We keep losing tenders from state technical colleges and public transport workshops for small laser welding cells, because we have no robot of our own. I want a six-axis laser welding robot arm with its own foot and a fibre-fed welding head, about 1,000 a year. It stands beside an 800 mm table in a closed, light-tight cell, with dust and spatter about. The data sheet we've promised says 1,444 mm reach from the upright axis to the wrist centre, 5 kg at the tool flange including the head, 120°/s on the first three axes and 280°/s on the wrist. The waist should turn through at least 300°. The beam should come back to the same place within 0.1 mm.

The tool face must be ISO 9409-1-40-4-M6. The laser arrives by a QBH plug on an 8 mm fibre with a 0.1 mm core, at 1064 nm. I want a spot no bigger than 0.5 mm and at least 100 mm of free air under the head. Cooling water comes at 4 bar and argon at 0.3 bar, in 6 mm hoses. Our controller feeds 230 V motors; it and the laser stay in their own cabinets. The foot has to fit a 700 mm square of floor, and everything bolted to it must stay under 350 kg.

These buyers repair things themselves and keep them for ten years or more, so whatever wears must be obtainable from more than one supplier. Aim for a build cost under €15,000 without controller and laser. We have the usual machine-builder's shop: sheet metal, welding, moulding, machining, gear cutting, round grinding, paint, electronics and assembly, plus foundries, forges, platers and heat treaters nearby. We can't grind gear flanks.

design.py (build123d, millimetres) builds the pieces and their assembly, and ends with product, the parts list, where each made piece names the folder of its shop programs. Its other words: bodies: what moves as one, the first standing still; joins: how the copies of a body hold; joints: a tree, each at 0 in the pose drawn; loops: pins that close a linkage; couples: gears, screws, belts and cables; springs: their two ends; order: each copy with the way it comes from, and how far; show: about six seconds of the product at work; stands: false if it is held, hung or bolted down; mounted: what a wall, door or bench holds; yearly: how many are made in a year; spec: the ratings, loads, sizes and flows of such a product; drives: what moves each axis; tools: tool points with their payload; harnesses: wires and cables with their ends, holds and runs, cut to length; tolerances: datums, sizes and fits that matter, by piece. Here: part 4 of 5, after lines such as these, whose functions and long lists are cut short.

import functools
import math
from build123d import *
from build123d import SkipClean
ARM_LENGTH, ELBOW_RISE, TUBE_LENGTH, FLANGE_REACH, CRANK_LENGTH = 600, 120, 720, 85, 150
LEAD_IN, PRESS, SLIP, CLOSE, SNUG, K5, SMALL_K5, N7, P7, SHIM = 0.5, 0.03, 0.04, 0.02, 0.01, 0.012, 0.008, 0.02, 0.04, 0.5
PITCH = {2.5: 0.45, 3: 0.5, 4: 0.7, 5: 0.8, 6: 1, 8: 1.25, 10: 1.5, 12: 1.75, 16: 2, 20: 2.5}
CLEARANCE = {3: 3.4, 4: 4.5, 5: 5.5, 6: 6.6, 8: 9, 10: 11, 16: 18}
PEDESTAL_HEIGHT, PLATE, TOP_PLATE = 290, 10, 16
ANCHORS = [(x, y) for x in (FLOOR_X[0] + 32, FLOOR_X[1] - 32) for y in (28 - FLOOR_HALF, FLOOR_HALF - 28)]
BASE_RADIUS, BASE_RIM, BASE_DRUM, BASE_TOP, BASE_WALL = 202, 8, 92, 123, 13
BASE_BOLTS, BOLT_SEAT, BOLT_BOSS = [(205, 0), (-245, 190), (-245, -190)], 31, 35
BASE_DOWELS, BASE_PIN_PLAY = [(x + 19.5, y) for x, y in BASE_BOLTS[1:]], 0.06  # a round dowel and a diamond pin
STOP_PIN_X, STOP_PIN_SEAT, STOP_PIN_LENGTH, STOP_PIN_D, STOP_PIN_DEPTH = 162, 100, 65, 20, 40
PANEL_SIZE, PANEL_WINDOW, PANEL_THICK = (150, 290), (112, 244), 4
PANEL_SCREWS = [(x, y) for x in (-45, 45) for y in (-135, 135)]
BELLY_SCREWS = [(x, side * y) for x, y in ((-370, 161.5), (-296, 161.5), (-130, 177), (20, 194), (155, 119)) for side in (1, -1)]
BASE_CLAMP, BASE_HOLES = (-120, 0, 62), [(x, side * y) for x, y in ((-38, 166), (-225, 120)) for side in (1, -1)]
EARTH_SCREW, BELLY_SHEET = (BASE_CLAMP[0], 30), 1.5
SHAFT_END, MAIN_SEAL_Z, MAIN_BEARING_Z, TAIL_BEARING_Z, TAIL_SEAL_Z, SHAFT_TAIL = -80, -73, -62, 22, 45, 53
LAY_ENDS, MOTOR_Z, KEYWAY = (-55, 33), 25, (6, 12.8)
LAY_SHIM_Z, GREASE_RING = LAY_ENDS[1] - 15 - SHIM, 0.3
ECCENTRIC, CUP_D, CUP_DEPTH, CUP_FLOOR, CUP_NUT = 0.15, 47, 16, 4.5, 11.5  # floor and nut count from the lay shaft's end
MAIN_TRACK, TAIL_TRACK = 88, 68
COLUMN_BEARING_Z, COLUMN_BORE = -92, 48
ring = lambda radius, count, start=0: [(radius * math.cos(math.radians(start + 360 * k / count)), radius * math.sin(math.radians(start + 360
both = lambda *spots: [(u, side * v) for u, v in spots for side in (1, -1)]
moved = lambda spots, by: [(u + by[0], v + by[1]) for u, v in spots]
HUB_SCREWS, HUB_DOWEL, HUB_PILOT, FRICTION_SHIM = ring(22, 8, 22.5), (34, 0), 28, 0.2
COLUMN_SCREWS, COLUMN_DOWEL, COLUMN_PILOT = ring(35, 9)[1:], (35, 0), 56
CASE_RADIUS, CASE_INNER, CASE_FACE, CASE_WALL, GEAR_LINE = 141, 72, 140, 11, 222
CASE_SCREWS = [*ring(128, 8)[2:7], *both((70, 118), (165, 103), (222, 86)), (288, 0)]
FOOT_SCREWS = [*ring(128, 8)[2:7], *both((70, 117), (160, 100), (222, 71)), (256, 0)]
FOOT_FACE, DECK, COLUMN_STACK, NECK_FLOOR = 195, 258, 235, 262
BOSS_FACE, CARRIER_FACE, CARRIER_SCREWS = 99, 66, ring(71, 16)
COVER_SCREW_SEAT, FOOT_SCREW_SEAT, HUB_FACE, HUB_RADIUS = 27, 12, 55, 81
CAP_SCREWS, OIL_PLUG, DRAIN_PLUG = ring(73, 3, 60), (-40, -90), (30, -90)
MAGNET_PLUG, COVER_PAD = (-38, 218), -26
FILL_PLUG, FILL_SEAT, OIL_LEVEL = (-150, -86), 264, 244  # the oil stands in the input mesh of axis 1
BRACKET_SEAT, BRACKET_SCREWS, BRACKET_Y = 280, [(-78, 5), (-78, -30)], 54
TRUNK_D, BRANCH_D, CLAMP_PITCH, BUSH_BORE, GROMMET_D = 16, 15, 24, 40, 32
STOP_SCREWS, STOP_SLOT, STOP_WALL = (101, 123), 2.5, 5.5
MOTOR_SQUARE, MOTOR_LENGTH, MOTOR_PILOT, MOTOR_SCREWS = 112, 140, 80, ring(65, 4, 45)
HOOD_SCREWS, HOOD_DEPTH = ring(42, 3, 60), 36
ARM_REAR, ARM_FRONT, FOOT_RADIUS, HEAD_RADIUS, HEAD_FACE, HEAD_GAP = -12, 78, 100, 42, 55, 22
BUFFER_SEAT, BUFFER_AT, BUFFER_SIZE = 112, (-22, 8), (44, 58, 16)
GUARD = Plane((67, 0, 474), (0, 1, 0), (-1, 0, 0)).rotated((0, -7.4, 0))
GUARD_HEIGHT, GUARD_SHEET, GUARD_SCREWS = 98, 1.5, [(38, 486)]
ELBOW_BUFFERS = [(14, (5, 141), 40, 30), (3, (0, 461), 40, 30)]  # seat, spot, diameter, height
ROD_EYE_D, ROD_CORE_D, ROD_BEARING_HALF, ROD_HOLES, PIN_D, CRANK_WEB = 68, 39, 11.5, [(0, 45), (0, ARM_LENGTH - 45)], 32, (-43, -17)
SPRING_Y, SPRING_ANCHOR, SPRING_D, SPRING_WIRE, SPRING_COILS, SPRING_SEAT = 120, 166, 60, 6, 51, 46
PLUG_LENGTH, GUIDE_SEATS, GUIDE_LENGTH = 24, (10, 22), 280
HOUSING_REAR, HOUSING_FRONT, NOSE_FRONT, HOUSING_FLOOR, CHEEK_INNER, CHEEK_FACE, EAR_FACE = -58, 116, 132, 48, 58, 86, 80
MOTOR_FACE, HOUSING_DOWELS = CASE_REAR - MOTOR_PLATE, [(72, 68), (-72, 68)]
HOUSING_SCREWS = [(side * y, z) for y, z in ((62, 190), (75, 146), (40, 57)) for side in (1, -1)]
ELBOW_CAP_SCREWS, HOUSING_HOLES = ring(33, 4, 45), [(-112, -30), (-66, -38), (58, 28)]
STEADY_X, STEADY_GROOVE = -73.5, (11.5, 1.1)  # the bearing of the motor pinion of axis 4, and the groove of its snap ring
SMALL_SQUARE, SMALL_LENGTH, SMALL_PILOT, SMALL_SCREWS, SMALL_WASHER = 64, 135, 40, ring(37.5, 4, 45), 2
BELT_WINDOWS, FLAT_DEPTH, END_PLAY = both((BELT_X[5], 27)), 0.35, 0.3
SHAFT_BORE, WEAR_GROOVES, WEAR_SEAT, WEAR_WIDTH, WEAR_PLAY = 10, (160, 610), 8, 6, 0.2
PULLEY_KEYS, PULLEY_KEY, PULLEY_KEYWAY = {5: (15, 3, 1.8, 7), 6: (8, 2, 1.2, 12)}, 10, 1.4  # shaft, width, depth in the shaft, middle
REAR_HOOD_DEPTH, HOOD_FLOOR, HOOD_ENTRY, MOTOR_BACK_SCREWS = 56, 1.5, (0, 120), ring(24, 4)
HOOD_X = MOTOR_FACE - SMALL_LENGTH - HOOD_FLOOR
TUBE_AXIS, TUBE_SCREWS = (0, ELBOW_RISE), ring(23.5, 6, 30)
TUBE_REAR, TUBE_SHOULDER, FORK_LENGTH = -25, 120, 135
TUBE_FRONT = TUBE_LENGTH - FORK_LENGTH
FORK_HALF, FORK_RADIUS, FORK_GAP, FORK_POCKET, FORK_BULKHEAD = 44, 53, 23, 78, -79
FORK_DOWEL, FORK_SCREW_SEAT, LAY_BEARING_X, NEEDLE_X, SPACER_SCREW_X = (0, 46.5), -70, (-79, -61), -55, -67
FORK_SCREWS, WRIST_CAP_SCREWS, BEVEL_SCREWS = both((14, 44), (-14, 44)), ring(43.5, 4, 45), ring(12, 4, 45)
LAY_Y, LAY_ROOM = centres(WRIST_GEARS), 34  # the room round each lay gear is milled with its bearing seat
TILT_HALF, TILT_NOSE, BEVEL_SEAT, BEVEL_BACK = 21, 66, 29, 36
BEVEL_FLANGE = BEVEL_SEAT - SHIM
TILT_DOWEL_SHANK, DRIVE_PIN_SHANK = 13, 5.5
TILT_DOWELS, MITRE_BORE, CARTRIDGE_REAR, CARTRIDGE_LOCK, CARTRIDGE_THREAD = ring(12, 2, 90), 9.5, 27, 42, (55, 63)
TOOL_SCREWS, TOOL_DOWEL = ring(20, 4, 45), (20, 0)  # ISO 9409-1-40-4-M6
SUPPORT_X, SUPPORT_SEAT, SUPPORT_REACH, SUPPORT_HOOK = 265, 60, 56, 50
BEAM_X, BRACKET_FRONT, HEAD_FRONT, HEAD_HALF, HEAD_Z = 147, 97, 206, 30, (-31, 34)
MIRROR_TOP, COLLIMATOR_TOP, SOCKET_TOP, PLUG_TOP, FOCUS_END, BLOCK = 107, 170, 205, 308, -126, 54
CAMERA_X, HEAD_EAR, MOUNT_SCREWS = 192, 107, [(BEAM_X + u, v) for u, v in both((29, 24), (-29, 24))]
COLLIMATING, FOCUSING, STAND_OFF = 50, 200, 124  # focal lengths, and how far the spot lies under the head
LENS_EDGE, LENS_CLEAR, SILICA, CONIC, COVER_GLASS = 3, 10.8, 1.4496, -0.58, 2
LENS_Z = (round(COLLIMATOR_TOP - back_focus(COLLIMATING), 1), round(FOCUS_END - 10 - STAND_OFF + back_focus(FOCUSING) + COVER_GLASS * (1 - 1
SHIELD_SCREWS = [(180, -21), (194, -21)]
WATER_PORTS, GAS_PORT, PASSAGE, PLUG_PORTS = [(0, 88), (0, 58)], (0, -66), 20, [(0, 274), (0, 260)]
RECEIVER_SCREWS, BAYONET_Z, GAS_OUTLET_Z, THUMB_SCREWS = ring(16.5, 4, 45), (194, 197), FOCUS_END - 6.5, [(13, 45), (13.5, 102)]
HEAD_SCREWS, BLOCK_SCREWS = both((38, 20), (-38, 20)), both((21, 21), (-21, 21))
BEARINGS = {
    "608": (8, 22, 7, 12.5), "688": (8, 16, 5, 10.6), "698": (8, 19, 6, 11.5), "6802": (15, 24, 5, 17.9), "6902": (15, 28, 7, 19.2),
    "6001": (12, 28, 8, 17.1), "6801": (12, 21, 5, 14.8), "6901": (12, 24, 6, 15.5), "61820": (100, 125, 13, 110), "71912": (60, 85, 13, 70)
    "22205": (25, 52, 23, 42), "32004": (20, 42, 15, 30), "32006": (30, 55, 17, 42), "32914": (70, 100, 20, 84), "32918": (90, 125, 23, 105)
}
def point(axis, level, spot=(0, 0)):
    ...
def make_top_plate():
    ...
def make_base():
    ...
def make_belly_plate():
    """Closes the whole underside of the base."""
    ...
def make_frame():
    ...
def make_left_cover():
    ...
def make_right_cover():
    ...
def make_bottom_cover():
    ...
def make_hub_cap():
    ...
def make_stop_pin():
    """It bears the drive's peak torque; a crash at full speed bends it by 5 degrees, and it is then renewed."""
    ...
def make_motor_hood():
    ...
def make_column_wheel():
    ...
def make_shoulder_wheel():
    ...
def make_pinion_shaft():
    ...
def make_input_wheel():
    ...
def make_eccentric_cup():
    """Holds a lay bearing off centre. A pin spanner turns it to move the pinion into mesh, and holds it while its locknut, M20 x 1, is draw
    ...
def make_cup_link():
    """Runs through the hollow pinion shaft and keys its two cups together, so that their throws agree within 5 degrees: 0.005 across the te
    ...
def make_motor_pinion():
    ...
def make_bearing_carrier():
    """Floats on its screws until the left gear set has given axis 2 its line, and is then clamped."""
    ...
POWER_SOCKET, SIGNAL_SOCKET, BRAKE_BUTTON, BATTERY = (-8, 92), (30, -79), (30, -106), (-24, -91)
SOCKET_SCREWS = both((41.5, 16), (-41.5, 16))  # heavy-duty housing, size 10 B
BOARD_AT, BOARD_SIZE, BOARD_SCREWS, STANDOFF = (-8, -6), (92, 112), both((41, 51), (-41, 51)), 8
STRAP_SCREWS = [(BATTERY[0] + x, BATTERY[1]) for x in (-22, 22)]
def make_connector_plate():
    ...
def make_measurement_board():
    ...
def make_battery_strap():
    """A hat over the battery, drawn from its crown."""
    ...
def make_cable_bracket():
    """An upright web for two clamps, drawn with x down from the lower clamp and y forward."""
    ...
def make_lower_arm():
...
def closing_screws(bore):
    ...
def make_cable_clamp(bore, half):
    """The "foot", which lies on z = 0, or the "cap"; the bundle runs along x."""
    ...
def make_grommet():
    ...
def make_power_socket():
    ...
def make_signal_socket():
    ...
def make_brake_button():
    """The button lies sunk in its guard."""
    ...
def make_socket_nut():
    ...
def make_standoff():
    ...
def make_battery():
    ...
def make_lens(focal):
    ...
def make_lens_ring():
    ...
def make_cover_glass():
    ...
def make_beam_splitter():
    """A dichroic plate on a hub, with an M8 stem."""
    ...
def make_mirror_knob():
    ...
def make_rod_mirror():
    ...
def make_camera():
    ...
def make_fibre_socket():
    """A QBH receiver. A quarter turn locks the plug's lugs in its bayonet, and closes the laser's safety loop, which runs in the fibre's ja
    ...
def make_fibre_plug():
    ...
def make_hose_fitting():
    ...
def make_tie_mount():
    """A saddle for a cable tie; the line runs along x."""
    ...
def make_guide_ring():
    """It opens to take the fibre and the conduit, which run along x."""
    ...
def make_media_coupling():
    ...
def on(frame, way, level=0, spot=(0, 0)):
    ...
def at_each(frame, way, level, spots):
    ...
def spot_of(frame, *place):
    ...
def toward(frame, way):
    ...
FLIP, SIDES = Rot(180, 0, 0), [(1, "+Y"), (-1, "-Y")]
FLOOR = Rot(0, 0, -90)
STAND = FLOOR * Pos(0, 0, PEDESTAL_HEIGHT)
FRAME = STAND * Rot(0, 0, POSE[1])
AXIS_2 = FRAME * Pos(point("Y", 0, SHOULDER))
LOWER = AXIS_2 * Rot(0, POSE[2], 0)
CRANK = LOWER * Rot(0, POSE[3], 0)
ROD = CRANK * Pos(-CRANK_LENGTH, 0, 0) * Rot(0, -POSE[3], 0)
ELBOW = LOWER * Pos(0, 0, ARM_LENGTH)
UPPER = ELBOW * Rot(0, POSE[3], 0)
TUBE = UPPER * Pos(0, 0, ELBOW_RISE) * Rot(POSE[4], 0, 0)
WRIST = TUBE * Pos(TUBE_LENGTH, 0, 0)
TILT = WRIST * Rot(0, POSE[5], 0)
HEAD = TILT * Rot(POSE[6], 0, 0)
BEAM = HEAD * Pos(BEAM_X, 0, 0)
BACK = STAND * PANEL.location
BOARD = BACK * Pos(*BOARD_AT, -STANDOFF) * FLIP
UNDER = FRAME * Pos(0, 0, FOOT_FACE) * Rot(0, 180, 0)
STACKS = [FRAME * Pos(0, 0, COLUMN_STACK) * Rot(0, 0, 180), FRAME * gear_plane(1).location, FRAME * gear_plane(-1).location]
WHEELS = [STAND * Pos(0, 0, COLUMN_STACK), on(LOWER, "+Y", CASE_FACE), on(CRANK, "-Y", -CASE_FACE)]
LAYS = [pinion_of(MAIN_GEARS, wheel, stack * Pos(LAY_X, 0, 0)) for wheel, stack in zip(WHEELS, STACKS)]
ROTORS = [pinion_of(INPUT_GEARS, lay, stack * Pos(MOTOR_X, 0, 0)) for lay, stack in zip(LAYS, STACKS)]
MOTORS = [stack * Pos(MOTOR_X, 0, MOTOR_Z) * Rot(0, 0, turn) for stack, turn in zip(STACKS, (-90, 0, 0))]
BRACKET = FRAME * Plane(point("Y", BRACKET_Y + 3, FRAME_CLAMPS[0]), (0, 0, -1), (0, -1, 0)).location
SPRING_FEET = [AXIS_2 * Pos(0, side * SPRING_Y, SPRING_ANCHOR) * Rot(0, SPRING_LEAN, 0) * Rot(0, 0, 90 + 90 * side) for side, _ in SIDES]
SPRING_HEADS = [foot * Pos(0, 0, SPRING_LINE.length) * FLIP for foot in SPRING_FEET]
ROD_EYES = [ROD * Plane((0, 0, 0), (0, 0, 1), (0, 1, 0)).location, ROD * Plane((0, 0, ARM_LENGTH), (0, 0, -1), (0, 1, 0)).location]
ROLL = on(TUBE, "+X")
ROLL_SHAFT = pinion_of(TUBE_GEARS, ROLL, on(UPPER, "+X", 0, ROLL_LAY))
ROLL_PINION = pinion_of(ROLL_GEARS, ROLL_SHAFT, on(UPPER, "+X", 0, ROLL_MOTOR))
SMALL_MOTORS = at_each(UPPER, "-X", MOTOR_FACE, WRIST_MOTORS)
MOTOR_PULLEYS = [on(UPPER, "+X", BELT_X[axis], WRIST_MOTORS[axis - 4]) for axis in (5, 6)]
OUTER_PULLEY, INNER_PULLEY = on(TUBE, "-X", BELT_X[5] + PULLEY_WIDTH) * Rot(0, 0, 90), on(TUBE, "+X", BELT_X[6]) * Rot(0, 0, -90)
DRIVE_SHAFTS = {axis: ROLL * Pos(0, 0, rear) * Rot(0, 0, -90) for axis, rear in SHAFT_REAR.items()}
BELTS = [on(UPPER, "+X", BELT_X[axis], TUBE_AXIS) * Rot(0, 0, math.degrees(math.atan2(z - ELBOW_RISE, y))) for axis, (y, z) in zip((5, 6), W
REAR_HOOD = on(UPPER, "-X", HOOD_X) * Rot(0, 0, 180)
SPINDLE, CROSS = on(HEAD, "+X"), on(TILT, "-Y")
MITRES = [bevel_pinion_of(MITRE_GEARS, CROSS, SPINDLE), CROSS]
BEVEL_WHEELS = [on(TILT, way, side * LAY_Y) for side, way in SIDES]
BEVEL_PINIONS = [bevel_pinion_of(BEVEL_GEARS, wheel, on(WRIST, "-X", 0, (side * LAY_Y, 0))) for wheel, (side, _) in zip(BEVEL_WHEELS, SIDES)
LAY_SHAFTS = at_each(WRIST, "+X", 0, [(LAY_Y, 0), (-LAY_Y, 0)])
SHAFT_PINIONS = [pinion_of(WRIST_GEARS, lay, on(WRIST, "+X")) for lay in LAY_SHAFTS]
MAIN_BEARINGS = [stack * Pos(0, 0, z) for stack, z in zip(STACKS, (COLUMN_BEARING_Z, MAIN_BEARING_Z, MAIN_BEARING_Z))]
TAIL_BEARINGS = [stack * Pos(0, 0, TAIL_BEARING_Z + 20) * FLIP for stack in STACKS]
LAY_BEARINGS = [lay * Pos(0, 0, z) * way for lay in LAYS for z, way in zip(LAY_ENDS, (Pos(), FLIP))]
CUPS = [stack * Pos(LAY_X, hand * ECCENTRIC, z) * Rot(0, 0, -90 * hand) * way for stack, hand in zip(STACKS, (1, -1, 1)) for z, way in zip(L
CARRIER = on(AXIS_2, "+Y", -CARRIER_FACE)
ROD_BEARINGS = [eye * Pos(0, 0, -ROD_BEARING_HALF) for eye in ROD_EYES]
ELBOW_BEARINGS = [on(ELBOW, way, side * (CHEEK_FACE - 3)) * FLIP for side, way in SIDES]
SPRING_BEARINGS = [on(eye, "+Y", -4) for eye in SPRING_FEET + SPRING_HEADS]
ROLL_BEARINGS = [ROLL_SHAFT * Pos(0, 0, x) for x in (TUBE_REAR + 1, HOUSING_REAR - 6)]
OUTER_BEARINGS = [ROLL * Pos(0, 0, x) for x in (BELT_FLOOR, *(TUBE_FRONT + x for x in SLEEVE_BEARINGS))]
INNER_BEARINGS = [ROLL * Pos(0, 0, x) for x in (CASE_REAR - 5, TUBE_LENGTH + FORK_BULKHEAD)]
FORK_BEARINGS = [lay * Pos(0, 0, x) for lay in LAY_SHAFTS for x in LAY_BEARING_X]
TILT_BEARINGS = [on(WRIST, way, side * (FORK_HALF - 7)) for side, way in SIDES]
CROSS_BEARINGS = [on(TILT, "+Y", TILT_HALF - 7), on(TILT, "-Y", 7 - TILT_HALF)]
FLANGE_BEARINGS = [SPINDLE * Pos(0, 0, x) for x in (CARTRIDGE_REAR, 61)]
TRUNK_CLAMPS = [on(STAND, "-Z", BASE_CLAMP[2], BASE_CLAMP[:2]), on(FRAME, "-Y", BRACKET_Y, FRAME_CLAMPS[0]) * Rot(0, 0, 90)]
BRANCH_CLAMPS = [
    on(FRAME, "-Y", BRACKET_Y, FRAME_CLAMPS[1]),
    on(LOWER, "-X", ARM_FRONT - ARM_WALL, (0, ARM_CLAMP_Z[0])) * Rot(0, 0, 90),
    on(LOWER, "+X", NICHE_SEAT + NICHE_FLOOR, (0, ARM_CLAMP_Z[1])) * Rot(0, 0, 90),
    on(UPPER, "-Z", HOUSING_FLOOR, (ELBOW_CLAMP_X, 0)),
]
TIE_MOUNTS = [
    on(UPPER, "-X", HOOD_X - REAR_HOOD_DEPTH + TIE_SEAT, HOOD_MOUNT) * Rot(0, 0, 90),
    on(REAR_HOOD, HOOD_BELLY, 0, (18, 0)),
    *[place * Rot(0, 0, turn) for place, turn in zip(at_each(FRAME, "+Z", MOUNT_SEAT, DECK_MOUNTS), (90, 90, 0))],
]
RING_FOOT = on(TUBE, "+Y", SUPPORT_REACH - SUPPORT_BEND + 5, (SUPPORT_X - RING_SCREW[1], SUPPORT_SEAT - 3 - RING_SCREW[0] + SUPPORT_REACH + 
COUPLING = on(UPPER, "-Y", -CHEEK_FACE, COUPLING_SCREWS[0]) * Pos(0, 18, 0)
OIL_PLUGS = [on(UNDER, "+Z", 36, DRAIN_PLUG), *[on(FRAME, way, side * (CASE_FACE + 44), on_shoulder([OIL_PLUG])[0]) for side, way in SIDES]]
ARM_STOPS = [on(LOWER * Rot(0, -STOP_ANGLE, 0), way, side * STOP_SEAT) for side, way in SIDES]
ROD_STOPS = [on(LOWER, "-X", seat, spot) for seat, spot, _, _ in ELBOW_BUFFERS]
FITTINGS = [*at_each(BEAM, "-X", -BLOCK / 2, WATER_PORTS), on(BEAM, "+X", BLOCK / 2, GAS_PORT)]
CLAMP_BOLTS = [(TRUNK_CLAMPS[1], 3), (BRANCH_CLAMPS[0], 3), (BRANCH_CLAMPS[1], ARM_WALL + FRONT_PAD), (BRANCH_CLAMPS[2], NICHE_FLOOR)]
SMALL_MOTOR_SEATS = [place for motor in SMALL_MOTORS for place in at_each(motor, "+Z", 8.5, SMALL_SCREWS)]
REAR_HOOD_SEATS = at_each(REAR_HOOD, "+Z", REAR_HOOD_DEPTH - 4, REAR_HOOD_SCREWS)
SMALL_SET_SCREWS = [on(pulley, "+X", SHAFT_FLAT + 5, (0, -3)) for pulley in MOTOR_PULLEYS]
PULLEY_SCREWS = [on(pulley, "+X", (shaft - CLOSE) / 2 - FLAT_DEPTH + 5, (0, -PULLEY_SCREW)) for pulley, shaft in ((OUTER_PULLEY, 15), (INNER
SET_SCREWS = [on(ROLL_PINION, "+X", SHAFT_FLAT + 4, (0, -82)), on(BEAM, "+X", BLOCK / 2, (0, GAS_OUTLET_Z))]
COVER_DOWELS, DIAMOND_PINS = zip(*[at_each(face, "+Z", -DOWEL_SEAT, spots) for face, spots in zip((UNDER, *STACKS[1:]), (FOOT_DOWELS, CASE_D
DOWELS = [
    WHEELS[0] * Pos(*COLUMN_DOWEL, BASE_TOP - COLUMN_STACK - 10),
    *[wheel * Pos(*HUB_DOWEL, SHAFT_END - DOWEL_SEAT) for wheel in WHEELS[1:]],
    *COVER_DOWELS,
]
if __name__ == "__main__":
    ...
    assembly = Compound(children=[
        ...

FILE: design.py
        STAND * Pos(0, 0, -TOP_PLATE) * make_top_plate(),  # Top plate-1
        *[place * make_anchor() for place in at_each(FLOOR, "+Z", PLATE, ANCHORS)],  # Anchor
        STAND * make_base(),  # Base-1
        on(STAND, "+Z", -TOP_PLATE, BASE_DOWELS[0]) * make_dowel(10, 28),  # Base dowel-1
        on(STAND, "+Z", -TOP_PLATE, BASE_DOWELS[1]) * make_diamond_pin(10, 28, TOP_PLATE, BASE_PIN_PLAY),  # Base diamond pin-1
        *[place * make_blanking_plug(CLEARANCE[6], 8) for place in at_each(STAND, "+Z", BASE_DRUM, BASE_HOLES)],  # Base plug
        *[place * make_cable_bush() for place in (on(STAND, "+Z", 100), on(STAND, "-Z", COLUMN_STACK + SHAFT_TAIL))],  # Cable bush
        STAND * Pos(0, 0, BASE_RIM - BELLY_SHEET) * make_belly_plate(),  # Belly plate-1
        *[place * make_cap_screw(4, 10) for place in at_each(STAND, "-Z", BASE_RIM - BELLY_SHEET, BELLY_SCREWS)],  # Belly screw
        *[place * make_washer(17, 30, 3) for place in at_each(STAND, "+Z", BOLT_SEAT, BASE_BOLTS)],  # Base washer
        *[place * make_base_bolt() for place in at_each(STAND, "+Z", BOLT_SEAT + 3, BASE_BOLTS)],  # Base bolt
        STAND * Pos(STOP_PIN_X, 0, STOP_PIN_SEAT) * make_stop_pin(),  # Stop pin-1
        on(STAND, "-Z", BASE_CLAMP[2] - 1, EARTH_SCREW) * make_cap_screw(5, 10),  # Earth screw-1
        BACK * make_connector_plate(),  # Connector plate-1
        *[place * make_cap_screw(6, 16) for place in at_each(BACK, "+Z", PANEL_THICK, PANEL_SCREWS)],  # Plate screw
        BACK * Pos(*POWER_SOCKET, PANEL_THICK) * make_power_socket(),  # Power socket-1
        *[place * make_cap_screw(4, 8) for place in at_each(BACK, "+Z", PANEL_THICK + 4, moved(SOCKET_SCREWS, POWER_SOCKET))],  # Socket screw
        BACK * Pos(*SIGNAL_SOCKET, PANEL_THICK) * make_signal_socket(),  # Signal socket-1
        BACK * Pos(*BRAKE_BUTTON, PANEL_THICK) * make_brake_button(),  # Brake button-1
        *[place * make_socket_nut() for place in at_each(BACK, "+Z", -3, [SIGNAL_SOCKET, BRAKE_BUTTON])],  # Socket nut
        *[place * make_standoff() for place in at_each(BOARD, "+Z", -STANDOFF, BOARD_SCREWS)],  # Standoff
        BOARD * make_measurement_board(),  # Measurement board-1
        *[place * make_cap_screw(3, 6) for place in at_each(BOARD, "+Z", 1.6, BOARD_SCREWS)],  # Board screw
        on(BACK, "-Z", 0, BATTERY) * make_battery(),  # Battery-1
        BACK * Pos(*BATTERY, -19) * make_battery_strap(),  # Battery strap-1
        *[place * make_cap_screw(4, 5) for place in at_each(BACK, "-Z", -1, STRAP_SCREWS)],  # Strap screw
        FRAME * make_frame(),  # Frame-1
        UNDER * make_bottom_cover(),  # Bottom cover-1
        *[place * make_cap_screw(8, 30) for place in at_each(UNDER, "+Z", FOOT_SCREW_SEAT, FOOT_SCREWS)],  # Bottom screw
        AXIS_2 * Pos(0, CASE_FACE, 0) * make_left_cover(),  # Left cover-1
        AXIS_2 * Pos(0, -CASE_FACE, 0) * make_right_cover(),  # Right cover-1
        *[place * make_cap_screw(8, 45) for stack in STACKS[1:] for place in at_each(stack, "+Z", COVER_SCREW_SEAT, CASE_SCREWS)],  # Cover screw
        *[place * make_dowel(8, 20) for place in DOWELS],  # Dowel
        *[place * make_diamond_pin(8, 20) for place in DIAMOND_PINS],  # Diamond pin
        *[stack * Pos(0, 0, HUB_FACE) * make_hub_cap() for stack in STACKS[1:]],  # Hub cap
        *[place * make_cap_screw(5, 10) for stack in STACKS[1:] for place in at_each(stack, "+Z", HUB_FACE + 3, CAP_SCREWS)],  # Hub cap screw
        *[place * make_screw_plug(12, 17) for place in OIL_PLUGS],  # Oil plug
        on(FRAME, "+Y", CASE_FACE, MAGNET_PLUG) * make_screw_plug(20, 27),  # Magnet plug-1
        on(FRAME, "+Z", FILL_SEAT, FILL_PLUG) * make_dipstick(),  # Dipstick-1
        WHEELS[0] * make_column_wheel(),  # Column wheel-1
        *[place * make_cap_screw(10, 40) for place in at_each(STAND, "-Z", 100, COLUMN_SCREWS)],  # Column screw
        *[wheel * make_shoulder_wheel() for wheel in WHEELS[1:]],  # Shoulder wheel
        *[wheel * Pos(0, 0, SHAFT_END - FRICTION_SHIM) * make_friction_shim() for wheel in WHEELS[1:]],  # Friction shim
        *[place * make_cap_screw(10, 30) for wheel in WHEELS[1:] for place in at_each(wheel, "+Z", SHAFT_END + 15, HUB_SCREWS)],  # Hub screw
        *[lay * make_pinion_shaft() for lay in LAYS],  # Pinion shaft
        *[lay * make_key() for lay in LAYS],  # Key
        *[lay * make_input_wheel() for lay in LAYS],  # Input wheel
        *[rotor * make_motor_pinion() for rotor in ROTORS],  # Motor pinion
        *[on(rotor, "+X", -10, (0, MOTOR_Z - 6)) * make_dowel(3, 20) for rotor in ROTORS],  # Cross pin
        *[place * make_bearing_ring("32918", "inner") for place in MAIN_BEARINGS],  # Main bearing inner
        *[place * make_bearing_ring("32918", "outer") for place in MAIN_BEARINGS],  # Main bearing outer
        *[place * make_bearing_ring("32914", "inner") for place in TAIL_BEARINGS],  # Tail bearing inner
        *[place * make_bearing_ring("32914", "outer") for place in TAIL_BEARINGS],  # Tail bearing outer
        *[place * make_bearing_ring("32004", "inner") for place in LAY_BEARINGS],  # Pinion bearing inner
        *[place * make_bearing_ring("32004", "outer") for place in LAY_BEARINGS],  # Pinion bearing outer
        *[cup * make_eccentric_cup() for cup in CUPS],  # Eccentric cup
        *[cup * Pos(0, 0, -LAY_ENDS[1]) * make_cup_link() for cup in CUPS[1::2]],  # Cup link
        *[cup * Pos(0, 0, CUP_FLOOR + 0.8) * make_o_ring(20, 2) for cup in CUPS],  # Cup seal
        *[on(cup, "-Z", CUP_NUT) * make_locknut(20, 32, 6) for cup in CUPS],  # Cup nut
        *[cup * Pos(0, 0, HUB_FACE - LAY_ENDS[1]) * make_blanking_plug(CUP_D, 4) for cup in CUPS[3::2]],  # End cap
        *[wheel * Pos(0, 0, TAIL_BEARING_Z - SHIM) * make_washer(70.1, 89.9, SHIM) for wheel in WHEELS[1:]],  # Main shim
        *[lay * Pos(0, 0, LAY_SHIM_Z) * make_washer(20.1, 27.9, SHIM) for lay in LAYS[1:]],  # Pinion shim
        WHEELS[0] * Pos(0, 0, TAIL_BEARING_Z - SHIM) * make_washer(70.1, 89.9, SHIM - GREASE_RING),  # Column shim-1
        WHEELS[0] * Pos(0, 0, TAIL_BEARING_Z - GREASE_RING) * make_washer(70.1, 99.4, GREASE_RING),  # Column grease ring-1
        LAYS[0] * Pos(0, 0, LAY_SHIM_Z) * make_washer(20.1, 27.9, SHIM - GREASE_RING),  # Lay shim-1
        LAYS[0] * Pos(0, 0, LAY_SHIM_Z + SHIM - GREASE_RING) * make_washer(20.1, 41.4, GREASE_RING),  # Lay grease ring-1
        *[place * Pos(0, 0, MAIN_SEAL_Z - MAIN_BEARING_Z) * make_lip_seal(MAIN_TRACK, 110, 8) for place in MAIN_BEARINGS],  # Main seal
        *[stack * Pos(0, 0, TAIL_SEAL_Z + 8) * FLIP * make_lip_seal(TAIL_TRACK, 90, 8) for stack in STACKS],  # Tail seal
        *[motor * make_main_motor() for motor in MOTORS],  # Main motor
        *[rotor * Pos(0, 0, MOTOR_Z) * make_main_rotor() for rotor in ROTORS],  # Main rotor
        *[motor * Pos(0, 0, 0.8) * make_o_ring(85, 2) for motor in MOTORS],  # Motor seal
        *[place * make_cap_screw(8, 20) for motor in MOTORS for place in at_each(motor, "+Z", 10, MOTOR_SCREWS)],  # Motor screw
        *[motor * Pos(0, 0, MOTOR_LENGTH) * make_motor_hood() for motor in MOTORS],  # Motor hood
        *[place * make_cap_screw(4, 10) for motor in MOTORS for place in at_each(motor, "+Z", MOTOR_LENGTH + 3, HOOD_SCREWS)],  # Hood screw
        BRACKET * make_cable_bracket(),  # Cable bracket-1
        *[place * make_cap_screw(6, 16) for place in at_each(FRAME, "+Z", BRACKET_SEAT + 3, BRACKET_SCREWS)],  # Bracket screw
        *[place * make_cable_clamp(TRUNK_D, "foot") for place in TRUNK_CLAMPS],  # Trunk clamp
        *[place * make_cable_clamp(TRUNK_D, "cap") for place in TRUNK_CLAMPS],  # Trunk clamp cap
        *[place * make_cable_clamp(BRANCH_D, "foot") for place in BRANCH_CLAMPS],  # Branch clamp
        *[place * make_cable_clamp(BRANCH_D, "cap") for place in BRANCH_CLAMPS],  # Branch clamp cap
        *[place * make_cap_screw(3, 12) for clamps, d in ((TRUNK_CLAMPS, TRUNK_D), (BRANCH_CLAMPS, BRANCH_D)) for clamp in clamps for place in at_each(clamp, "+Z", clamp_height(d) + 5, closing_screws(d))],  # Closing screw
        *[place * make_cap_screw(5, 40) for place in at_each(TRUNK_CLAMPS[0], "+Z", clamp_top(TRUNK_D), both((0, TRUNK_D / 2 + 6)))],  # Base clamp screw
        *[place * make_cap_screw(5, 10) for clamp, wall in CLAMP_BOLTS[:2] for place in at_each(clamp, "-Z", -wall, ring(CLAMP_PITCH / 2, 2))],  # Frame clamp screw
        *[place * make_cap_screw(5, 14) for clamp, wall in CLAMP_BOLTS[2:] for place in at_each(clamp, "-Z", -wall, ring(CLAMP_PITCH / 2, 2))],  # Arm clamp screw
        *[place * make_cap_screw(5, 40) for place in at_each(BRANCH_CLAMPS[3], "+Z", clamp_top(BRANCH_D), both((0, BRANCH_D / 2 + 6)))],  # Elbow clamp screw
        CARRIER * make_bearing_carrier(),  # Bearing carrier-1
        CARRIER * Pos(0, 0, 8) * make_bearing_ring("61820", "inner"),  # Support bearing inner-1
        CARRIER * Pos(0, 0, 8) * make_bearing_ring("61820", "outer"),  # Support bearing outer-1
        *[place * make_washer(6.2, 10, 1) for place in at_each(AXIS_2, "-Y", -BOSS_FACE, CARRIER_SCREWS)],  # Carrier washer
        *[place * make_cap_screw(6, 40) for place in at_each(AXIS_2, "-Y", -BOSS_FACE - 1, CARRIER_SCREWS)],  # Carrier screw
        LOWER * make_lower_arm(),  # Lower arm-1
        on(LOWER, "+X", BUFFER_SEAT, BUFFER_AT) * make_buffer(),  # Buffer-1
        on(LOWER, "+X", BUFFER_SEAT + 7, BUFFER_AT) * make_cap_screw(6, 16),  # Buffer screw-1
        *[place * Pos(radius, 0, 0) * make_cap_screw(12, 12) for place in ARM_STOPS for radius in STOP_SCREWS],  # Stop screw
        *[place * make_stop_sleeve() for place in ARM_STOPS],  # Stop sleeve
        ROD_STOPS[0] * make_elbow_buffer(*ELBOW_BUFFERS[0][2:]),  # Lower rod buffer-1
        ROD_STOPS[1] * make_elbow_buffer(*ELBOW_BUFFERS[1][2:]),  # Upper rod buffer-1
        LOWER * GUARD.location * Pos(0, 0, -GUARD_SHEET) * make_cable_guard(),  # Cable guard-1
        *[on(LOWER, way, side * (HEAD_FACE + GUARD_SHEET), GUARD_SCREWS[0]) * make_cap_screw(5, 10) for side, way in SIDES],  # Guard screw
        CRANK * make_crank(),  # Crank-1
        on(ROD, "+Y") * make_crank_pin(),  # Crank pin-1
        on(ROD, "+Y", ROD_BEARING_HALF) * make_washer(8.4, 30, 2),  # Crank washer-1
        on(ROD, "+Y", ROD_BEARING_HALF + 2) * make_cap_screw(8, 16),  # Crank screw-1
        ROD * make_parallel_rod(),  # Parallel rod-1
        *[place * make_bearing_ring("22205", "inner") for place in ROD_BEARINGS],  # Rod bearing inner
        *[place * make_bearing_ring("22205", "outer") for place in ROD_BEARINGS],  # Rod bearing outer
        *[eye * Pos(0, 0, ROD_BEARING_HALF) * make_rod_circlip() for eye in ROD_EYES],  # Rod circlip
        on(UPPER, "+Y", 0, (-CRANK_LENGTH, 0)) * make_rod_pin(),  # Rod pin-1
        on(UPPER, "+Y", 0, (-CRANK_LENGTH, 0)) * make_rod_sleeve(),  # Rod sleeve-1
        on(UPPER, "-Y", -70, (-CRANK_LENGTH, 0)) * make_cap_screw(8, 40),  # Rod screw-1
        *[on(ELBOW, way) * make_elbow_pin() for _, way in SIDES],  # Elbow pin
        *[place * make_bearing_ring("32006", "inner") for place in ELBOW_BEARINGS],  # Elbow bearing inner
        *[place * make_bearing_ring("32006", "outer") for place in ELBOW_BEARINGS],  # Elbow bearing outer
        *[on(UPPER, way, side * (CHEEK_FACE - 3)) * make_washer(45.1, 54.9, SHIM) for side, way in SIDES],  # Elbow shim
        *[on(UPPER, way, side * (CHEEK_INNER + 0.5)) * make_lip_seal(38, 55, 7) for side, way in SIDES],  # Elbow seal
        *[on(UPPER, way) * make_elbow_cap() for _, way in SIDES],  # Elbow cap
        *[place * make_sunk_screw(4, 12) for side, way in SIDES for place in at_each(UPPER, way, side * (CHEEK_FACE + 3.5), ELBOW_CAP_SCREWS)],  # Elbow cap screw
        *[foot * Pos(0, 0, SPRING_SEAT) * make_balancing_spring() for foot in SPRING_FEET],  # Balancing spring
        *[eye * make_spring_eye() for eye in SPRING_FEET + SPRING_HEADS],  # Spring eye
        *[eye * Pos(0, 0, SPRING_SEAT) * make_spring_plug() for eye in SPRING_FEET + SPRING_HEADS],  # Spring plug
        *[foot * Pos(0, 0, SPRING_SEAT + PLUG_LENGTH - GUIDE_SEATS[0]) * make_guide_tube() for foot in SPRING_FEET],  # Guide tube
        *[head * Pos(0, 0, SPRING_SEAT + PLUG_LENGTH - GUIDE_SEATS[1]) * make_guide_rod() for head in SPRING_HEADS],  # Guide rod
        *[place * make_bearing_ring("6001", "inner") for place in SPRING_BEARINGS],  # Eye bearing inner
        *[place * make_bearing_ring("6001", "outer") for place in SPRING_BEARINGS],  # Eye bearing outer
        *[on(foot, "-Y", -4) * make_anchor_spacer() for foot in SPRING_FEET],  # Anchor spacer
        *[on(foot, "+Y", 4) * make_shoulder_screw() for foot in SPRING_FEET],  # Shoulder screw

        *[on(head, "+Y", 4) * make_washer(6.4, 17, 3) for head in SPRING_HEADS],  # Eye washer
        *[on(head, "+Y", 7) * make_cap_screw(6, 14) for head in SPRING_HEADS],  # Eye screw
        UPPER * make_elbow_housing(),  # Elbow housing-1
        UPPER * make_belt_case(),  # Belt case-1
        on(UPPER, "+X", MOTOR_FACE) * make_motor_plate(),  # Motor plate-1
        *[place * make_dowel(6, 45) for place in at_each(UPPER, "+X", MOTOR_FACE + 2, HOUSING_DOWELS)],  # Housing dowel
        *[place * make_cap_screw(6, 55) for place in at_each(UPPER, "-X", MOTOR_FACE, HOUSING_SCREWS)],  # Housing screw
        *[motor * make_wrist_motor() for motor in SMALL_MOTORS],  # Wrist motor
        *[rotor * make_wrist_rotor() for rotor in (on(ROLL_PINION, "-Z", MOTOR_FACE), *SMALL_MOTORS[1:])],  # Wrist rotor
        *[place * make_washer(4.3, 9, SMALL_WASHER) for place in SMALL_MOTOR_SEATS + REAR_HOOD_SEATS],  # Small washer
        *[place * Pos(0, 0, SMALL_WASHER) * make_cap_screw(4, 16) for place in SMALL_MOTOR_SEATS],  # Wrist motor screw
        *[place * make_blanking_plug(16, 8) for place in at_each(UPPER, "-Z", HOUSING_FLOOR, BELT_WINDOWS)],  # Belt plug
        on(UPPER, "+X", HOOD_X) * make_hood_floor(),  # Hood floor-1
        REAR_HOOD * make_rear_hood(),  # Rear hood-1
        *[place * Pos(0, 0, SMALL_WASHER) * make_cap_screw(4, 60) for place in REAR_HOOD_SEATS],  # Rear hood screw
        REAR_HOOD * Pos(*HOOD_ENTRY, REAR_HOOD_DEPTH) * make_grommet(),  # Grommet-1
        TUBE * make_arm_tube(),  # Arm tube-1
        ROLL * Pos(0, 0, TUBE_REAR) * make_bearing_ring("71912", "inner"),  # Rear bearing inner-1
        ROLL * Pos(0, 0, TUBE_REAR) * make_bearing_ring("71912", "outer"),  # Rear bearing outer-1
        ROLL * Pos(0, 0, TUBE_SHOULDER - 16) * make_bearing_ring("71915", "inner"),  # Front bearing inner-1
        ROLL * Pos(0, 0, TUBE_SHOULDER - 16) * make_bearing_ring("71915", "outer"),  # Front bearing outer-1
        ROLL * Pos(0, 0, NOSE_FRONT - 1) * FLIP * make_lip_seal(85, 105, 8),  # Tube seal-1
        ROLL * Pos(0, 0, TUBE_REAR - SHIM) * make_washer(60.1, 68, SHIM),  # Tube shim-1
        ROLL * make_tube_wheel(),  # Tube wheel-1
        *[place * make_cap_screw(5, 25) for place in at_each(ROLL, "-Z", TUBE_REAR - 16, TUBE_SCREWS)],  # Tube screw
        ROLL_SHAFT * make_roll_pinion_shaft(),  # Roll pinion shaft-1
        ROLL_SHAFT * make_roll_wheel(),  # Roll wheel-1
        ROLL_BEARINGS[0] * make_bearing_ring("608", "inner"),  # Roll pinion bearing inner-1
        ROLL_BEARINGS[0] * make_bearing_ring("608", "outer"),  # Roll pinion bearing outer-1
        ROLL_BEARINGS[1] * make_bearing_ring("698", "inner"),  # Roll bearing inner-1
        ROLL_BEARINGS[1] * make_bearing_ring("698", "outer"),  # Roll bearing outer-1
        ROLL_PINION * Pos(0, 0, STEADY_X) * make_bearing_ring("6801", "inner"),  # Steady bearing inner-1
        ROLL_PINION * Pos(0, 0, STEADY_X) * make_bearing_ring("6801", "outer"),  # Steady bearing outer-1
        ROLL_PINION * Pos(0, 0, STEADY_X + 5) * make_steady_ring(),  # Steady ring-1
        ROLL_PINION * make_roll_motor_pinion(),  # Roll motor pinion-1
        *[place * make_motor_pulley() for place in MOTOR_PULLEYS],  # Motor pulley
        OUTER_PULLEY * make_outer_pulley(),  # Outer pulley-1
        INNER_PULLEY * make_inner_pulley(),  # Inner pulley-1
        *[place * make_belt() for place in BELTS],  # Belt
        DRIVE_SHAFTS[5] * make_outer_shaft(),  # Outer shaft-1
        DRIVE_SHAFTS[5] * make_pulley_key(5),  # Outer key-1
        DRIVE_SHAFTS[6] * make_inner_shaft(),  # Inner shaft-1
        DRIVE_SHAFTS[6] * make_pulley_key(6),  # Inner key-1
        *[DRIVE_SHAFTS[6] * Pos(0, 0, z + WEAR_PLAY / 2) * make_wear_ring() for z in WEAR_GROOVES],  # Wear ring
        *[place * make_bearing_ring("6802", "inner") for place in OUTER_BEARINGS],  # Shaft bearing inner
        *[place * make_bearing_ring("6802", "outer") for place in OUTER_BEARINGS],  # Shaft bearing outer
        *[place * make_bearing_ring("688", "inner") for place in INNER_BEARINGS],  # Pilot bearing inner
        *[place * make_bearing_ring("688", "outer") for place in INNER_BEARINGS],  # Pilot bearing outer
        ROLL * Pos(0, 0, TUBE_FRONT) * make_shaft_plate(),  # Shaft plate-1
        TUBE * Pos(SUPPORT_X, 0, SUPPORT_SEAT) * Rot(0, 0, 90) * make_fibre_support(),  # Fibre support-1
        *[TUBE * Pos(SUPPORT_X + x, 0, SUPPORT_SEAT + 2) * make_cap_screw(5, 12) for x in (-14, 14)],  # Support screw
        RING_FOOT * make_guide_ring(),  # Guide ring-1
        on(RING_FOOT, "-Z", -2) * make_cap_screw(5, 8),  # Ring screw-1
        WRIST * make_wrist_fork(),  # Wrist fork-1
        on(WRIST, "+X", -FORK_LENGTH - 7.5, FORK_DOWEL) * make_dowel(6, 16),  # Short dowel-1
        on(HEAD, "+X", FLANGE_REACH - 8, TOOL_DOWEL) * make_dowel(6, 16),  # Short dowel-2
        *[place * make_cap_screw(6, 80) for place in at_each(WRIST, "+X", FORK_SCREW_SEAT, FORK_SCREWS)],  # Fork screw
        SHAFT_PINIONS[0] * make_outer_pinion(),  # Outer pinion-1
        SHAFT_PINIONS[1] * make_inner_pinion(),  # Inner pinion-1
        LAY_SHAFTS[0] * make_long_lay_shaft(),  # Long lay shaft-1
        LAY_SHAFTS[1] * make_short_lay_shaft(),  # Short lay shaft-1
        *[lay * make_lay_spacer() for lay in LAY_SHAFTS],  # Lay spacer
        *[on(WRIST, way, side * (LAY_Y + 12 - SLIP / 2 + 8), (SPACER_SCREW_X, 0)) * make_set_screw(5, 8) for side, way in SIDES],  # Spacer screw
        *[place * make_bearing_ring("6901", "inner") for place in FORK_BEARINGS],  # Fork bearing inner
        *[place * make_bearing_ring("6901", "outer") for place in FORK_BEARINGS],  # Fork bearing outer
        *[lay * Pos(0, 0, NEEDLE_X) * make_washer(14 + SLIP, 20, 12) for lay in LAY_SHAFTS],  # Needle bearing
        *[place * make_bevel_pinion() for place in BEVEL_PINIONS],  # Bevel pinion
        *[place * make_bevel_wheel() for place in BEVEL_WHEELS],  # Bevel wheel
        *[place * make_sunk_screw(4, 20) for place in at_each(TILT, "+Y", BEVEL_BACK, BEVEL_SCREWS)],  # Tilt screw
        *[place * make_diamond_pin(4, 20, TILT_DOWEL_SHANK) for place in at_each(TILT, "+Y", BEVEL_FLANGE - TILT_DOWEL_SHANK, TILT_DOWELS)],  # Tilt dowel
        *[place * make_diamond_pin(4, 12, DRIVE_PIN_SHANK) for place in at_each(CROSS, "+Z", BEVEL_FLANGE - DRIVE_PIN_SHANK, TILT_DOWELS)],  # Drive pin
        *[place * make_sunk_screw(4, 12) for place in at_each(CROSS, "+Z", BEVEL_BACK, BEVEL_SCREWS)],  # Bevel screw
        *[on(TILT, way, side * BEVEL_FLANGE) * make_bevel_shim() for side, way in SIDES],  # Bevel shim
        *[on(TILT, way, side * (FORK_HALF - 7 - SHIM)) * make_washer(8.1, 12, SHIM) for side, way in SIDES],  # Tilt shim
        *[on(WRIST, way, side * FORK_GAP) * make_lip_seal(32, 42, 4) for side, way in SIDES],  # Tilt seal
        *[on(WRIST, way) * make_wrist_cap() for _, way in SIDES],  # Wrist cap
        *[place * make_sunk_screw(3, 10) for side, way in SIDES for place in at_each(WRIST, way, side * (FORK_HALF + 3), WRIST_CAP_SCREWS)],  # Wrist cap screw
        *[on(WRIST, way, side * (FORK_HALF + 5)) * make_grease_plug() for side, way in SIDES],  # Grease plug
        *[place * make_bearing_ring("608", "inner") for place in TILT_BEARINGS],  # Tilt bearing inner
        *[place * make_bearing_ring("608", "outer") for place in TILT_BEARINGS],  # Tilt bearing outer
        TILT * make_tilt_housing(),  # Tilt housing-1
        on(TILT, "+Y") * make_trunnion(),  # Trunnion-1
        CROSS * make_cross_shaft(),  # Cross shaft-1
        CROSS_BEARINGS[0] * make_bearing_ring("688", "inner"),  # Cross bearing inner-1
        CROSS_BEARINGS[0] * make_bearing_ring("688", "outer"),  # Cross bearing outer-1
        CROSS_BEARINGS[1] * make_bearing_ring("6902", "inner"),  # Mitre bearing inner-1
        CROSS_BEARINGS[1] * make_bearing_ring("6902", "outer"),  # Mitre bearing outer-1
        *[place * make_mitre_gear() for place in MITRES],  # Mitre gear
        on(TILT, "+X") * make_cartridge(),  # Cartridge-1
        *[place * make_bearing_ring("6902", "inner") for place in FLANGE_BEARINGS],  # Flange bearing inner
        *[place * make_bearing_ring("6902", "outer") for place in FLANGE_BEARINGS],  # Flange bearing outer
        SPINDLE * Pos(0, 0, 72.5) * FLIP * make_lip_seal(20, 28, 4),  # Flange seal-1
        on(TILT, "+X", TILT_NOSE) * make_washer(35.1, 41.6, SHIM),  # Cartridge shim-1
        SPINDLE * Pos(0, 0, CARTRIDGE_REAR) * make_locknut(15, 25, 5),  # Locknut-1
        SPINDLE * make_tool_flange(),  # Tool flange-1
        on(TILT, "-Z", CLOSE / 2 - 16.5 - 4, (CARTRIDGE_LOCK, 0)) * make_set_screw(4, 4),  # Cartridge screw-1
        *[place * make_set_screw(3, 5) for place in PULLEY_SCREWS],  # Pulley screw
        *[place * make_set_screw(3, 5) for place in SMALL_SET_SCREWS],  # Small set screw
        *[place * make_set_screw(4, 4) for place in SET_SCREWS],  # Set screw
        SPINDLE * make_centring_ring(),  # Centring ring-1
        HEAD * make_head_bracket(),  # Head bracket-1
        *[place * make_cap_screw(6, 14) for place in at_each(HEAD, "+X", BRACKET_FRONT - 7, TOOL_SCREWS)],  # Tool screw
        HEAD * make_head_body(),  # Head body-1
        *[place * make_cap_screw(5, 20) for place in at_each(HEAD, "+X", HEAD_EAR, HEAD_SCREWS)],  # Head screw
        HEAD * make_mirror_mount(),  # Mirror mount-1
        *[place * make_cap_screw(3, 12) for place in at_each(HEAD, "+Y", HEAD_HALF + 7, MOUNT_SCREWS)],  # Mount screw
        on(BEAM, "+Y", HEAD_HALF) * Rot(0, 0, -45) * make_beam_splitter(),  # Beam splitter-1
        on(BEAM, "+Y", HEAD_HALF + 7) * make_mirror_knob(),  # Mirror knob-1
        on(HEAD, "+X", HEAD_FRONT) * make_rod_mirror(),  # Rod mirror-1
        BEAM * make_cooling_block(),  # Cooling block-1
        *[place * make_cap_screw(4, 25) for way, z in (("+Z", HEAD_Z[1] + 17), ("-Z", HEAD_Z[0] - 17)) for place in at_each(BEAM, way, z, BLOCK_SCREWS)],  # Block screw
        BEAM * make_collimator(),  # Collimator-1
        BEAM * Pos(0, 0, LENS_Z[0]) * make_washer(22, 24.9, SHIM),  # Lens shim-1
        on(BEAM, "-Z", LENS_Z[0]) * make_lens(COLLIMATING),  # Collimating lens-1
        BEAM * Pos(0, 0, LENS_Z[1]) * make_lens(FOCUSING),  # Focusing lens-1
        *[place * make_lens_ring() for place in (on(BEAM, "-Z", LENS_Z[0] - LENS_EDGE), on(BEAM, "+Z", LENS_Z[1] + LENS_EDGE))],  # Lens ring
        BEAM * make_fibre_socket(),  # Fibre socket-1
        *[place * make_cap_screw(3, 20) for place in at_each(BEAM, "+Z", COLLIMATOR_TOP + 14, RECEIVER_SCREWS)],  # Fibre socket screw
        BEAM * make_fibre_plug(),  # Fibre plug-1
        BEAM * make_focus_housing(),  # Focus housing-1
        BEAM * Pos(0, 0, FOCUS_END - 2) * make_cover_glass(),  # Cover glass-1
        BEAM * Pos(0, 0, FOCUS_END - 2.6) * make_o_ring(26, 1.5),  # Glass seal-1
        BEAM * make_glass_holder(),  # Glass holder-1
        *[place * make_cap_screw(3, 16) for place in at_each(BEAM, "-Z", FOCUS_END - 10, both((0, 21)))],  # Glass screw
        HEAD * Pos(CAMERA_X, 0, 0) * make_camera_tube(),  # Camera tube-1
        HEAD * Pos(CAMERA_X, 0, 108) * make_camera(),  # Camera-1
        *[on(HEAD, "+X", CAMERA_X + radius, (0, z)) * make_thumb_screw() for radius, z in THUMB_SCREWS],  # Thumb screw
        on(HEAD, "-Y", -HEAD_HALF) * make_spatter_shield(),  # Spatter shield-1
        *[place * make_cap_screw(4, 10) for place in at_each(HEAD, "-Y", -HEAD_HALF - 1.5, SHIELD_SCREWS)],  # Shield screw
        on(BEAM, "-Z", HEAD_Z[1] + 2, (-PASSAGE, 0)) * make_set_screw(8, 8),  # Water plug-1
        *[place * make_hose_fitting() for place in FITTINGS],  # Hose fitting
        *[place * make_tie_mount() for place in TIE_MOUNTS],  # Tie mount
        *[place * Pos(0, 0, 3.5) * make_sunk_screw(5, 10) for place in TIE_MOUNTS],  # Tie screw
        COUPLING * make_media_coupling(),  # Media coupling-1
        *[place * make_cap_screw(5, 16) for place in at_each(COUPLING, "+Z", 6, both((0, 18)))],  # Coupling screw
    ])


# ---------------------------------------------------------------- Product

WHITE, SLATE = "#eeeeec paint", "#39485a paint"
GEAR_STEEL, SHAFT_STEEL, PLATE_STEEL, SHEET_STEEL = "case-hardening steel 16MnCr5", "steel C45", "mild steel S235", "steel DC01"
BAR_ALLOY, HARD_ALLOY, CAST_ALLOY, DIE_ALLOY = "aluminium 6061-T6", "aluminium 7075-T6", "aluminium A356", "aluminium A380"
GREY_IRON, DUCTILE_IRON, GROUND_STEEL, TOUGH_STEEL, RUBBER = "cast iron", "ductile iron", "hardened shaft steel", "alloy steel 42CrMo4", "rubber NBR"
URETHANE = "TPU"  # 95 Shore A


def made(material, finish, names):
    return {name: {"folder": name.lower().replace(" ", "_"), "material": material, "finish": finish} for name in names.split(", ")}


def standard(size, names, finish="blackened steel"):
    return {name: {"bought": size, "finish": finish} for name in names.split(", ")}


def bought(name, material, finish, grams=None, *threads):
    return {"bought": name, "material": material, "finish": finish, **({"grams": grams} if grams else {}), **({"threads": list(threads)} if threads else {})}


def thread(male, d, start, end, spot=(0, 0), axis="Z", pitch=None):
    return {"male": male, "d": d, "pitch": pitch or PITCH[d], "from": point(axis, start, spot), "to": point(axis, end, spot)}


def bearing(name, size, grams=None):
    kind = {"2": "sealed spherical roller bearing", "3": "tapered roller bearing", "6": "deep groove ball bearing", "7": "angular contact ball bearing"}[size[0]]
    entry = bought(f"{kind} {size}, {' x '.join(map(str, BEARINGS[size][:3]))}", "bearing steel 100Cr6", "steel", grams / 2) if grams else {"bought": f"BEARING {size}"}
    return {f"{name} bearing {which}": entry for which in ("inner", "outer")}


def copies(*listed):
    """Spells out ranges: "Screw-1..3" is Screw-1, Screw-2, Screw-3."""
    names = []
    for item in ", ".join(listed).split(", "):
        name, _, numbers = item.rpartition("-")
        first, _, last = numbers.partition("..")
        names += [f"{name}-{k}" for k in range(int(first), int(last) + 1)] if last else [item]
    return names


def share(name, count, k):
    """The k-th set of so many copies."""
    return f"{name}-{count * (k - 1) + 1}..{count * k}"


def rings(name, k=1):
    return f"{name} bearing inner-{k}, {name} bearing outer-{k}"


def put(names, frame=None, way="+Z", travel=60, **words):
    return {"put": copies(names), **({} if frame is None else {"from": toward(frame, way), "travel": travel}), **words}


def steered(names, frame, *moves):
    return put(names, path=[spot_of(frame, *move) - frame.position for move in moves])


def group(name, *steps):
    return {"group": name, "steps": list(steps)}


MAIN_MOTOR = "AC servomotor 1 kW, 4.3 N m, 2300 rpm, 230 V 3.4 A, 112 flange, with shaft seal, resolver, 24 V brake and IP67 sockets M17 and M12"
WRIST_MOTOR = "AC servomotor 200 W, 0.64 N m, 3000 rpm, 230 V 1.1 A, 64 flange, shaft with flat, with resolver and 24 V brake"
SPRING = f"extension spring {SPRING_WIRE} x {SPRING_D}, free length {SPRING_FREE}, 1.8 N/mm after 150 N of initial tension, with two screw plugs"
CLAMP_SIZES = [("Trunk", TRUNK_D), ("Branch", BRANCH_D)]


def clamp_threads(bore):
    return [thread(False, 5, 0, 8, spot) for spot in ring(CLAMP_PITCH / 2, 2)] + [thread(False, 3, clamp_height(bore), clamp_height(bore) - 8, spot) for spot in closing_screws(bore)]


PIECES = {
    **made(PLATE_STEEL, "#dcdee1 paint", "Floor plate, Side wall, Rear wall, Gusset, Top plate"),
    **made(PLATE_STEEL, WHITE, "Connector plate, Motor plate"),
    **made(GREY_IRON, WHITE, "Base, Bottom cover, Left cover, Right cover"),
    **made(DUCTILE_IRON, WHITE, "Frame, Lower arm, Crank, Spring eye, Tilt housing"),
    **made(CAST_ALLOY, WHITE, "Elbow housing, Belt case, Rear hood, Arm tube, Wrist fork, Parallel rod"),
    **made(DIE_ALLOY, WHITE, "Motor hood"),
    **made(TOUGH_STEEL, "steel", "Column wheel, Shoulder wheel, Input wheel"),
    **made(GEAR_STEEL, "steel", "Pinion shaft, Motor pinion, Tube wheel, Roll pinion shaft, Roll wheel, Roll motor pinion"),
    **made(GEAR_STEEL, "steel", "Outer pinion, Inner pinion, Long lay shaft, Short lay shaft"),
    **made(SHAFT_STEEL, "blackened steel", "Bearing carrier, Eccentric cup, Cup link, Elbow pin, Lay spacer, Trunnion, Cross shaft, Guide tube"),
    **made(SHAFT_STEEL, "steel", "Outer shaft, Inner shaft"),
    **made(GROUND_STEEL, "steel", "Guide rod"),
    **made(TOUGH_STEEL, WHITE, "Stop pin, Rod pin"),
    **made(TOUGH_STEEL, "steel", "Crank pin"),
    **made(SHEET_STEEL, "steel", "Bevel shim"),
    **made(SHAFT_STEEL, WHITE, "Rod sleeve, Anchor spacer, Cartridge"),
    **made(SHAFT_STEEL, "zinc steel", "Tool flange"),
    **made(SHEET_STEEL, WHITE, "Cable guard, Cable bracket, Fibre support, Spatter shield, Battery strap, Belly plate, Hood floor"),
    **made(BAR_ALLOY, WHITE, "Hub cap, Elbow cap, Wrist cap, Focus housing, Glass holder"),
    **made(HARD_ALLOY, "aluminium", "Motor pulley, Outer pulley, Inner pulley"),
    **made(BAR_ALLOY, "aluminium", "Shaft plate, Centring ring"),
    **made(BAR_ALLOY, SLATE, "Head bracket, Head body, Collimator, Camera tube"),
    **made(BAR_ALLOY, "#8798a8 paint", "Cooling block"),
    **made(BAR_ALLOY, "#dd8f9a paint", "Mirror mount"),
    **made(RUBBER, "black rubber", "Buffer"),
    **made(URETHANE, "#e8e8e4 plastic", "Stop sleeve"),
    **made("FR4", "green", "Measurement board"),
    "Main motor": bought(MAIN_MOTOR, "steel", WHITE, 4600, *[thread(False, 4, MOTOR_LENGTH, MOTOR_LENGTH - 10, spot) for spot in HOOD_SCREWS]),
    "Main rotor": bought(MAIN_MOTOR, "steel", "steel", 2200),
    "Wrist motor": bought(WRIST_MOTOR, "steel", WHITE, 1400, *[thread(False, 4, SMALL_LENGTH, SMALL_LENGTH - 10, spot) for spot in MOTOR_BACK_SCREWS]),
    "Wrist rotor": bought(WRIST_MOTOR, "steel", "steel", 400),
    **bearing("Main", "32918", 830), **bearing("Tail", "32914", 490), **bearing("Elbow", "32006", 170),
    **bearing("Support", "61820", 310), **bearing("Rear", "71912", 200), **bearing("Front", "71915", 360),
    **bearing("Pinion", "32004", 100), **bearing("Rod", "22205", 210), **bearing("Eye", "6001"),
    **bearing("Roll pinion", "608"), **bearing("Steady", "6801"), **bearing("Roll", "698"), **bearing("Shaft", "6802"),
    **bearing("Pilot", "688"), **bearing("Fork", "6901"), **bearing("Tilt", "608"), **bearing("Cross", "688"), **bearing("Mitre", "6902"), **bearing("Flange", "6902"),
    "Needle bearing": bought("drawn cup needle roller bearing HK1412, 14 x 20 x 12", "bearing steel 100Cr6", "steel", 11),
    # Shims are chosen at assembly, to give each pair of bearings its preload or end play, and to collimate the beam
    **{f"{name} shim": bought(f"shim ring {size} x {SHIM}", "steel", "steel") for name, size in dict(Main="DIN 988 70 x 90", Pinion="DIN 988 20 x 28", Elbow="DIN 988 45 x 55", Tube="60 x 68", Tilt="8 x 12", Cartridge="35 x 42", Lens="22 x 25").items()},
    **{f"{name} shim": bought(f"shim ring DIN 988 {size} x {SHIM - GREASE_RING:g}", "steel", "steel") for name, size in dict(Column="70 x 90", Lay="20 x 28").items()},
    # The two upper bearings of axis 1 stand over the oil, and are packed with grease
    **{f"{name} grease ring": bought(f"sheet steel grease retaining ring {size} x {GREASE_RING}", "steel", "zinc steel") for name, size in dict(Column="70 x 100", Lay="20 x 42").items()},
    "Carrier washer": bought("copper sealing washer DIN 7603 A 6 x 10 x 1", "copper", "copper"),
    "Main seal": bought(f"radial shaft seal {MAIN_TRACK} x 110 x 8", RUBBER, "black rubber", 35),
    "Tail seal": bought(f"radial shaft seal {TAIL_TRACK} x 90 x 8", RUBBER, "black rubber", 28),
    "Tube seal": bought("radial shaft seal 85 x 105 x 8", RUBBER, "black rubber", 33),
    "Flange seal": bought("radial shaft seal 20 x 28 x 4", RUBBER, "black rubber", 3),
    "Tilt seal": bought("radial shaft seal 32 x 42 x 4", RUBBER, "black rubber", 4),
    "Elbow seal": bought("radial shaft seal 38 x 55 x 7", RUBBER, "black rubber", 12),
    "End cap": bought("sealing end cap 47 x 4", RUBBER, WHITE, 12),
    "Base plug": bought("push-in blanking plug 6.6", "PA6", "black plastic"),
    "Belt plug": bought("push-in blanking plug 16", "PA6", "#d8d8d4 plastic"),
    "Cable bush": bought(f"slit cable bush {BUSH_BORE} in {COLUMN_BORE}", "PA6", "black plastic"),
    **{f"{name} rod buffer": bought(f"polyurethane buffer type D {d} x {height}, M8, 90 Shore A", URETHANE, "black rubber", None, thread(True, 8, 0, -10)) for name, (_, _, d, height) in zip(("Lower", "Upper"), ELBOW_BUFFERS)},
    "Friction shim": bought(f"diamond-coated friction shim 29 x 83 x {FRICTION_SHIM}", "steel", "steel"),
    "Rod circlip": {**bought("circlip DIN 472 52 x 2", "spring steel", "blackened steel"), "flexible": True},
    "Wear ring": {**bought(f"slit wear ring for bore {SHAFT_BORE} and groove {WEAR_SEAT}, {WEAR_WIDTH} wide", "acetal", "black plastic"), "flexible": True},
    "Steady ring": {**bought("snap ring for shafts SW 12", "spring steel", "blackened steel"), "flexible": True},
    **{f"{name} key": bought(f"parallel key DIN 6885 A {width} x {width} x {PULLEY_KEY}", "steel", "steel") for name, (_, width, _, _) in zip(("Outer", "Inner"), PULLEY_KEYS.values())},
    "Cup seal": {"bought": "ORING 20x2", "material": RUBBER},
    "Motor seal": {"bought": "ORING 85x2", "material": RUBBER},
    "Balancing spring": bought(SPRING, "spring steel", WHITE),
    "Spring plug": bought(SPRING, "steel", WHITE, None, thread(True, 12, 0, -15)),
    "Belt": bought("toothed belt 255-3MGT-6", "rubber CR", "black rubber", 4),
    # The bevel and mitre gears come from a gear cutter as lapped pairs, with their hubs and holes to order
    "Bevel pinion": bought("hardened bevel gear, module 1, 15 teeth, ground hub", "steel", "steel"),
    "Bevel wheel": bought("hardened bevel gear, module 1, 75 teeth", "steel", "steel"),
    "Mitre gear": bought("hardened mitre gear, module 1.5, 16 teeth", "steel", "steel"),
    "Locknut": bought("locknut KM2, M15 x 1", "steel", "steel", None, thread(False, 15, -5, 0, pitch=1)),
    "Cup nut": bought("locknut KM4, M20 x 1", "steel", "steel", None, thread(False, 20, -6, 0, pitch=1)),
    "Key": bought("parallel key DIN 6885 A 6 x 6 x 18", "steel", "steel"),
    "Anchor": bought("floor anchor M16 with nut and washer", "steel", "brass"),
    "Shoulder screw": bought("shoulder screw ISO 7379 12 x 30, M10", "steel", "zinc steel", None, thread(True, 10, -30, -46)),
    "Oil plug": bought("screw plug DIN 908 M12 x 1.5 with seal", "steel", WHITE, None, thread(True, 12, 0, -12, pitch=1.5)),
    "Dipstick": bought("filler plug M12 x 1.5 with breather and dipstick", "steel", WHITE, None, thread(True, 12, 0, -12, pitch=1.5)),
    "Magnet plug": bought("magnetic screw plug M20 x 1.5 with seal", "steel", "black paint", None, thread(True, 20, 0, -12, pitch=1.5)),
    "Grease plug": bought("press-in grease cap 17", "steel", "#7b7f85 paint"),
    "Small washer": bought("hardened washer 4.3 x 9 x 2", "steel", "zinc steel"),
    "Crank washer": bought("large washer 8.4 x 30 x 2", "steel", "zinc steel"),
    "Eye washer": bought("thick washer DIN 7349 6.4 x 17 x 3", "steel", "zinc steel"),
    **{f"{name} clamp": bought(f"foot of a split cable clamp {d}, with M5 and M3 inserts", "PA6", "#d8d8d4 plastic", 25, *clamp_threads(d)) for name, d in CLAMP_SIZES},
    **{f"{name} clamp cap": bought(f"cap of a split cable clamp {d}", "PA6", "#d8d8d4 plastic") for name, d in CLAMP_SIZES},
    "Grommet": bought(f"split strain relief grommet {BRANCH_D} in {GROMMET_D}", RUBBER, "black rubber", 10),
    "Power socket": bought("heavy-duty panel connector, size 10 B, 42 poles and earth, 250 V 10 A", "aluminium", "grey paint", 160),
    "Signal socket": bought("M12 panel connector, A-coded, 4 poles, M16 x 1.5, with leads", "brass", "chrome", 25, thread(True, 16, 0, -12, pitch=1.5)),
    "Brake button": bought("guarded push button, changeover, momentary, 24 V 5 A, IP67, M16 x 1.5", "brass", "chrome", 22, thread(True, 16, 0, -12, pitch=1.5)),
    "Socket nut": bought("locknut M16 x 1.5", "brass", "chrome", None, thread(False, 16, 0, 3, pitch=1.5)),
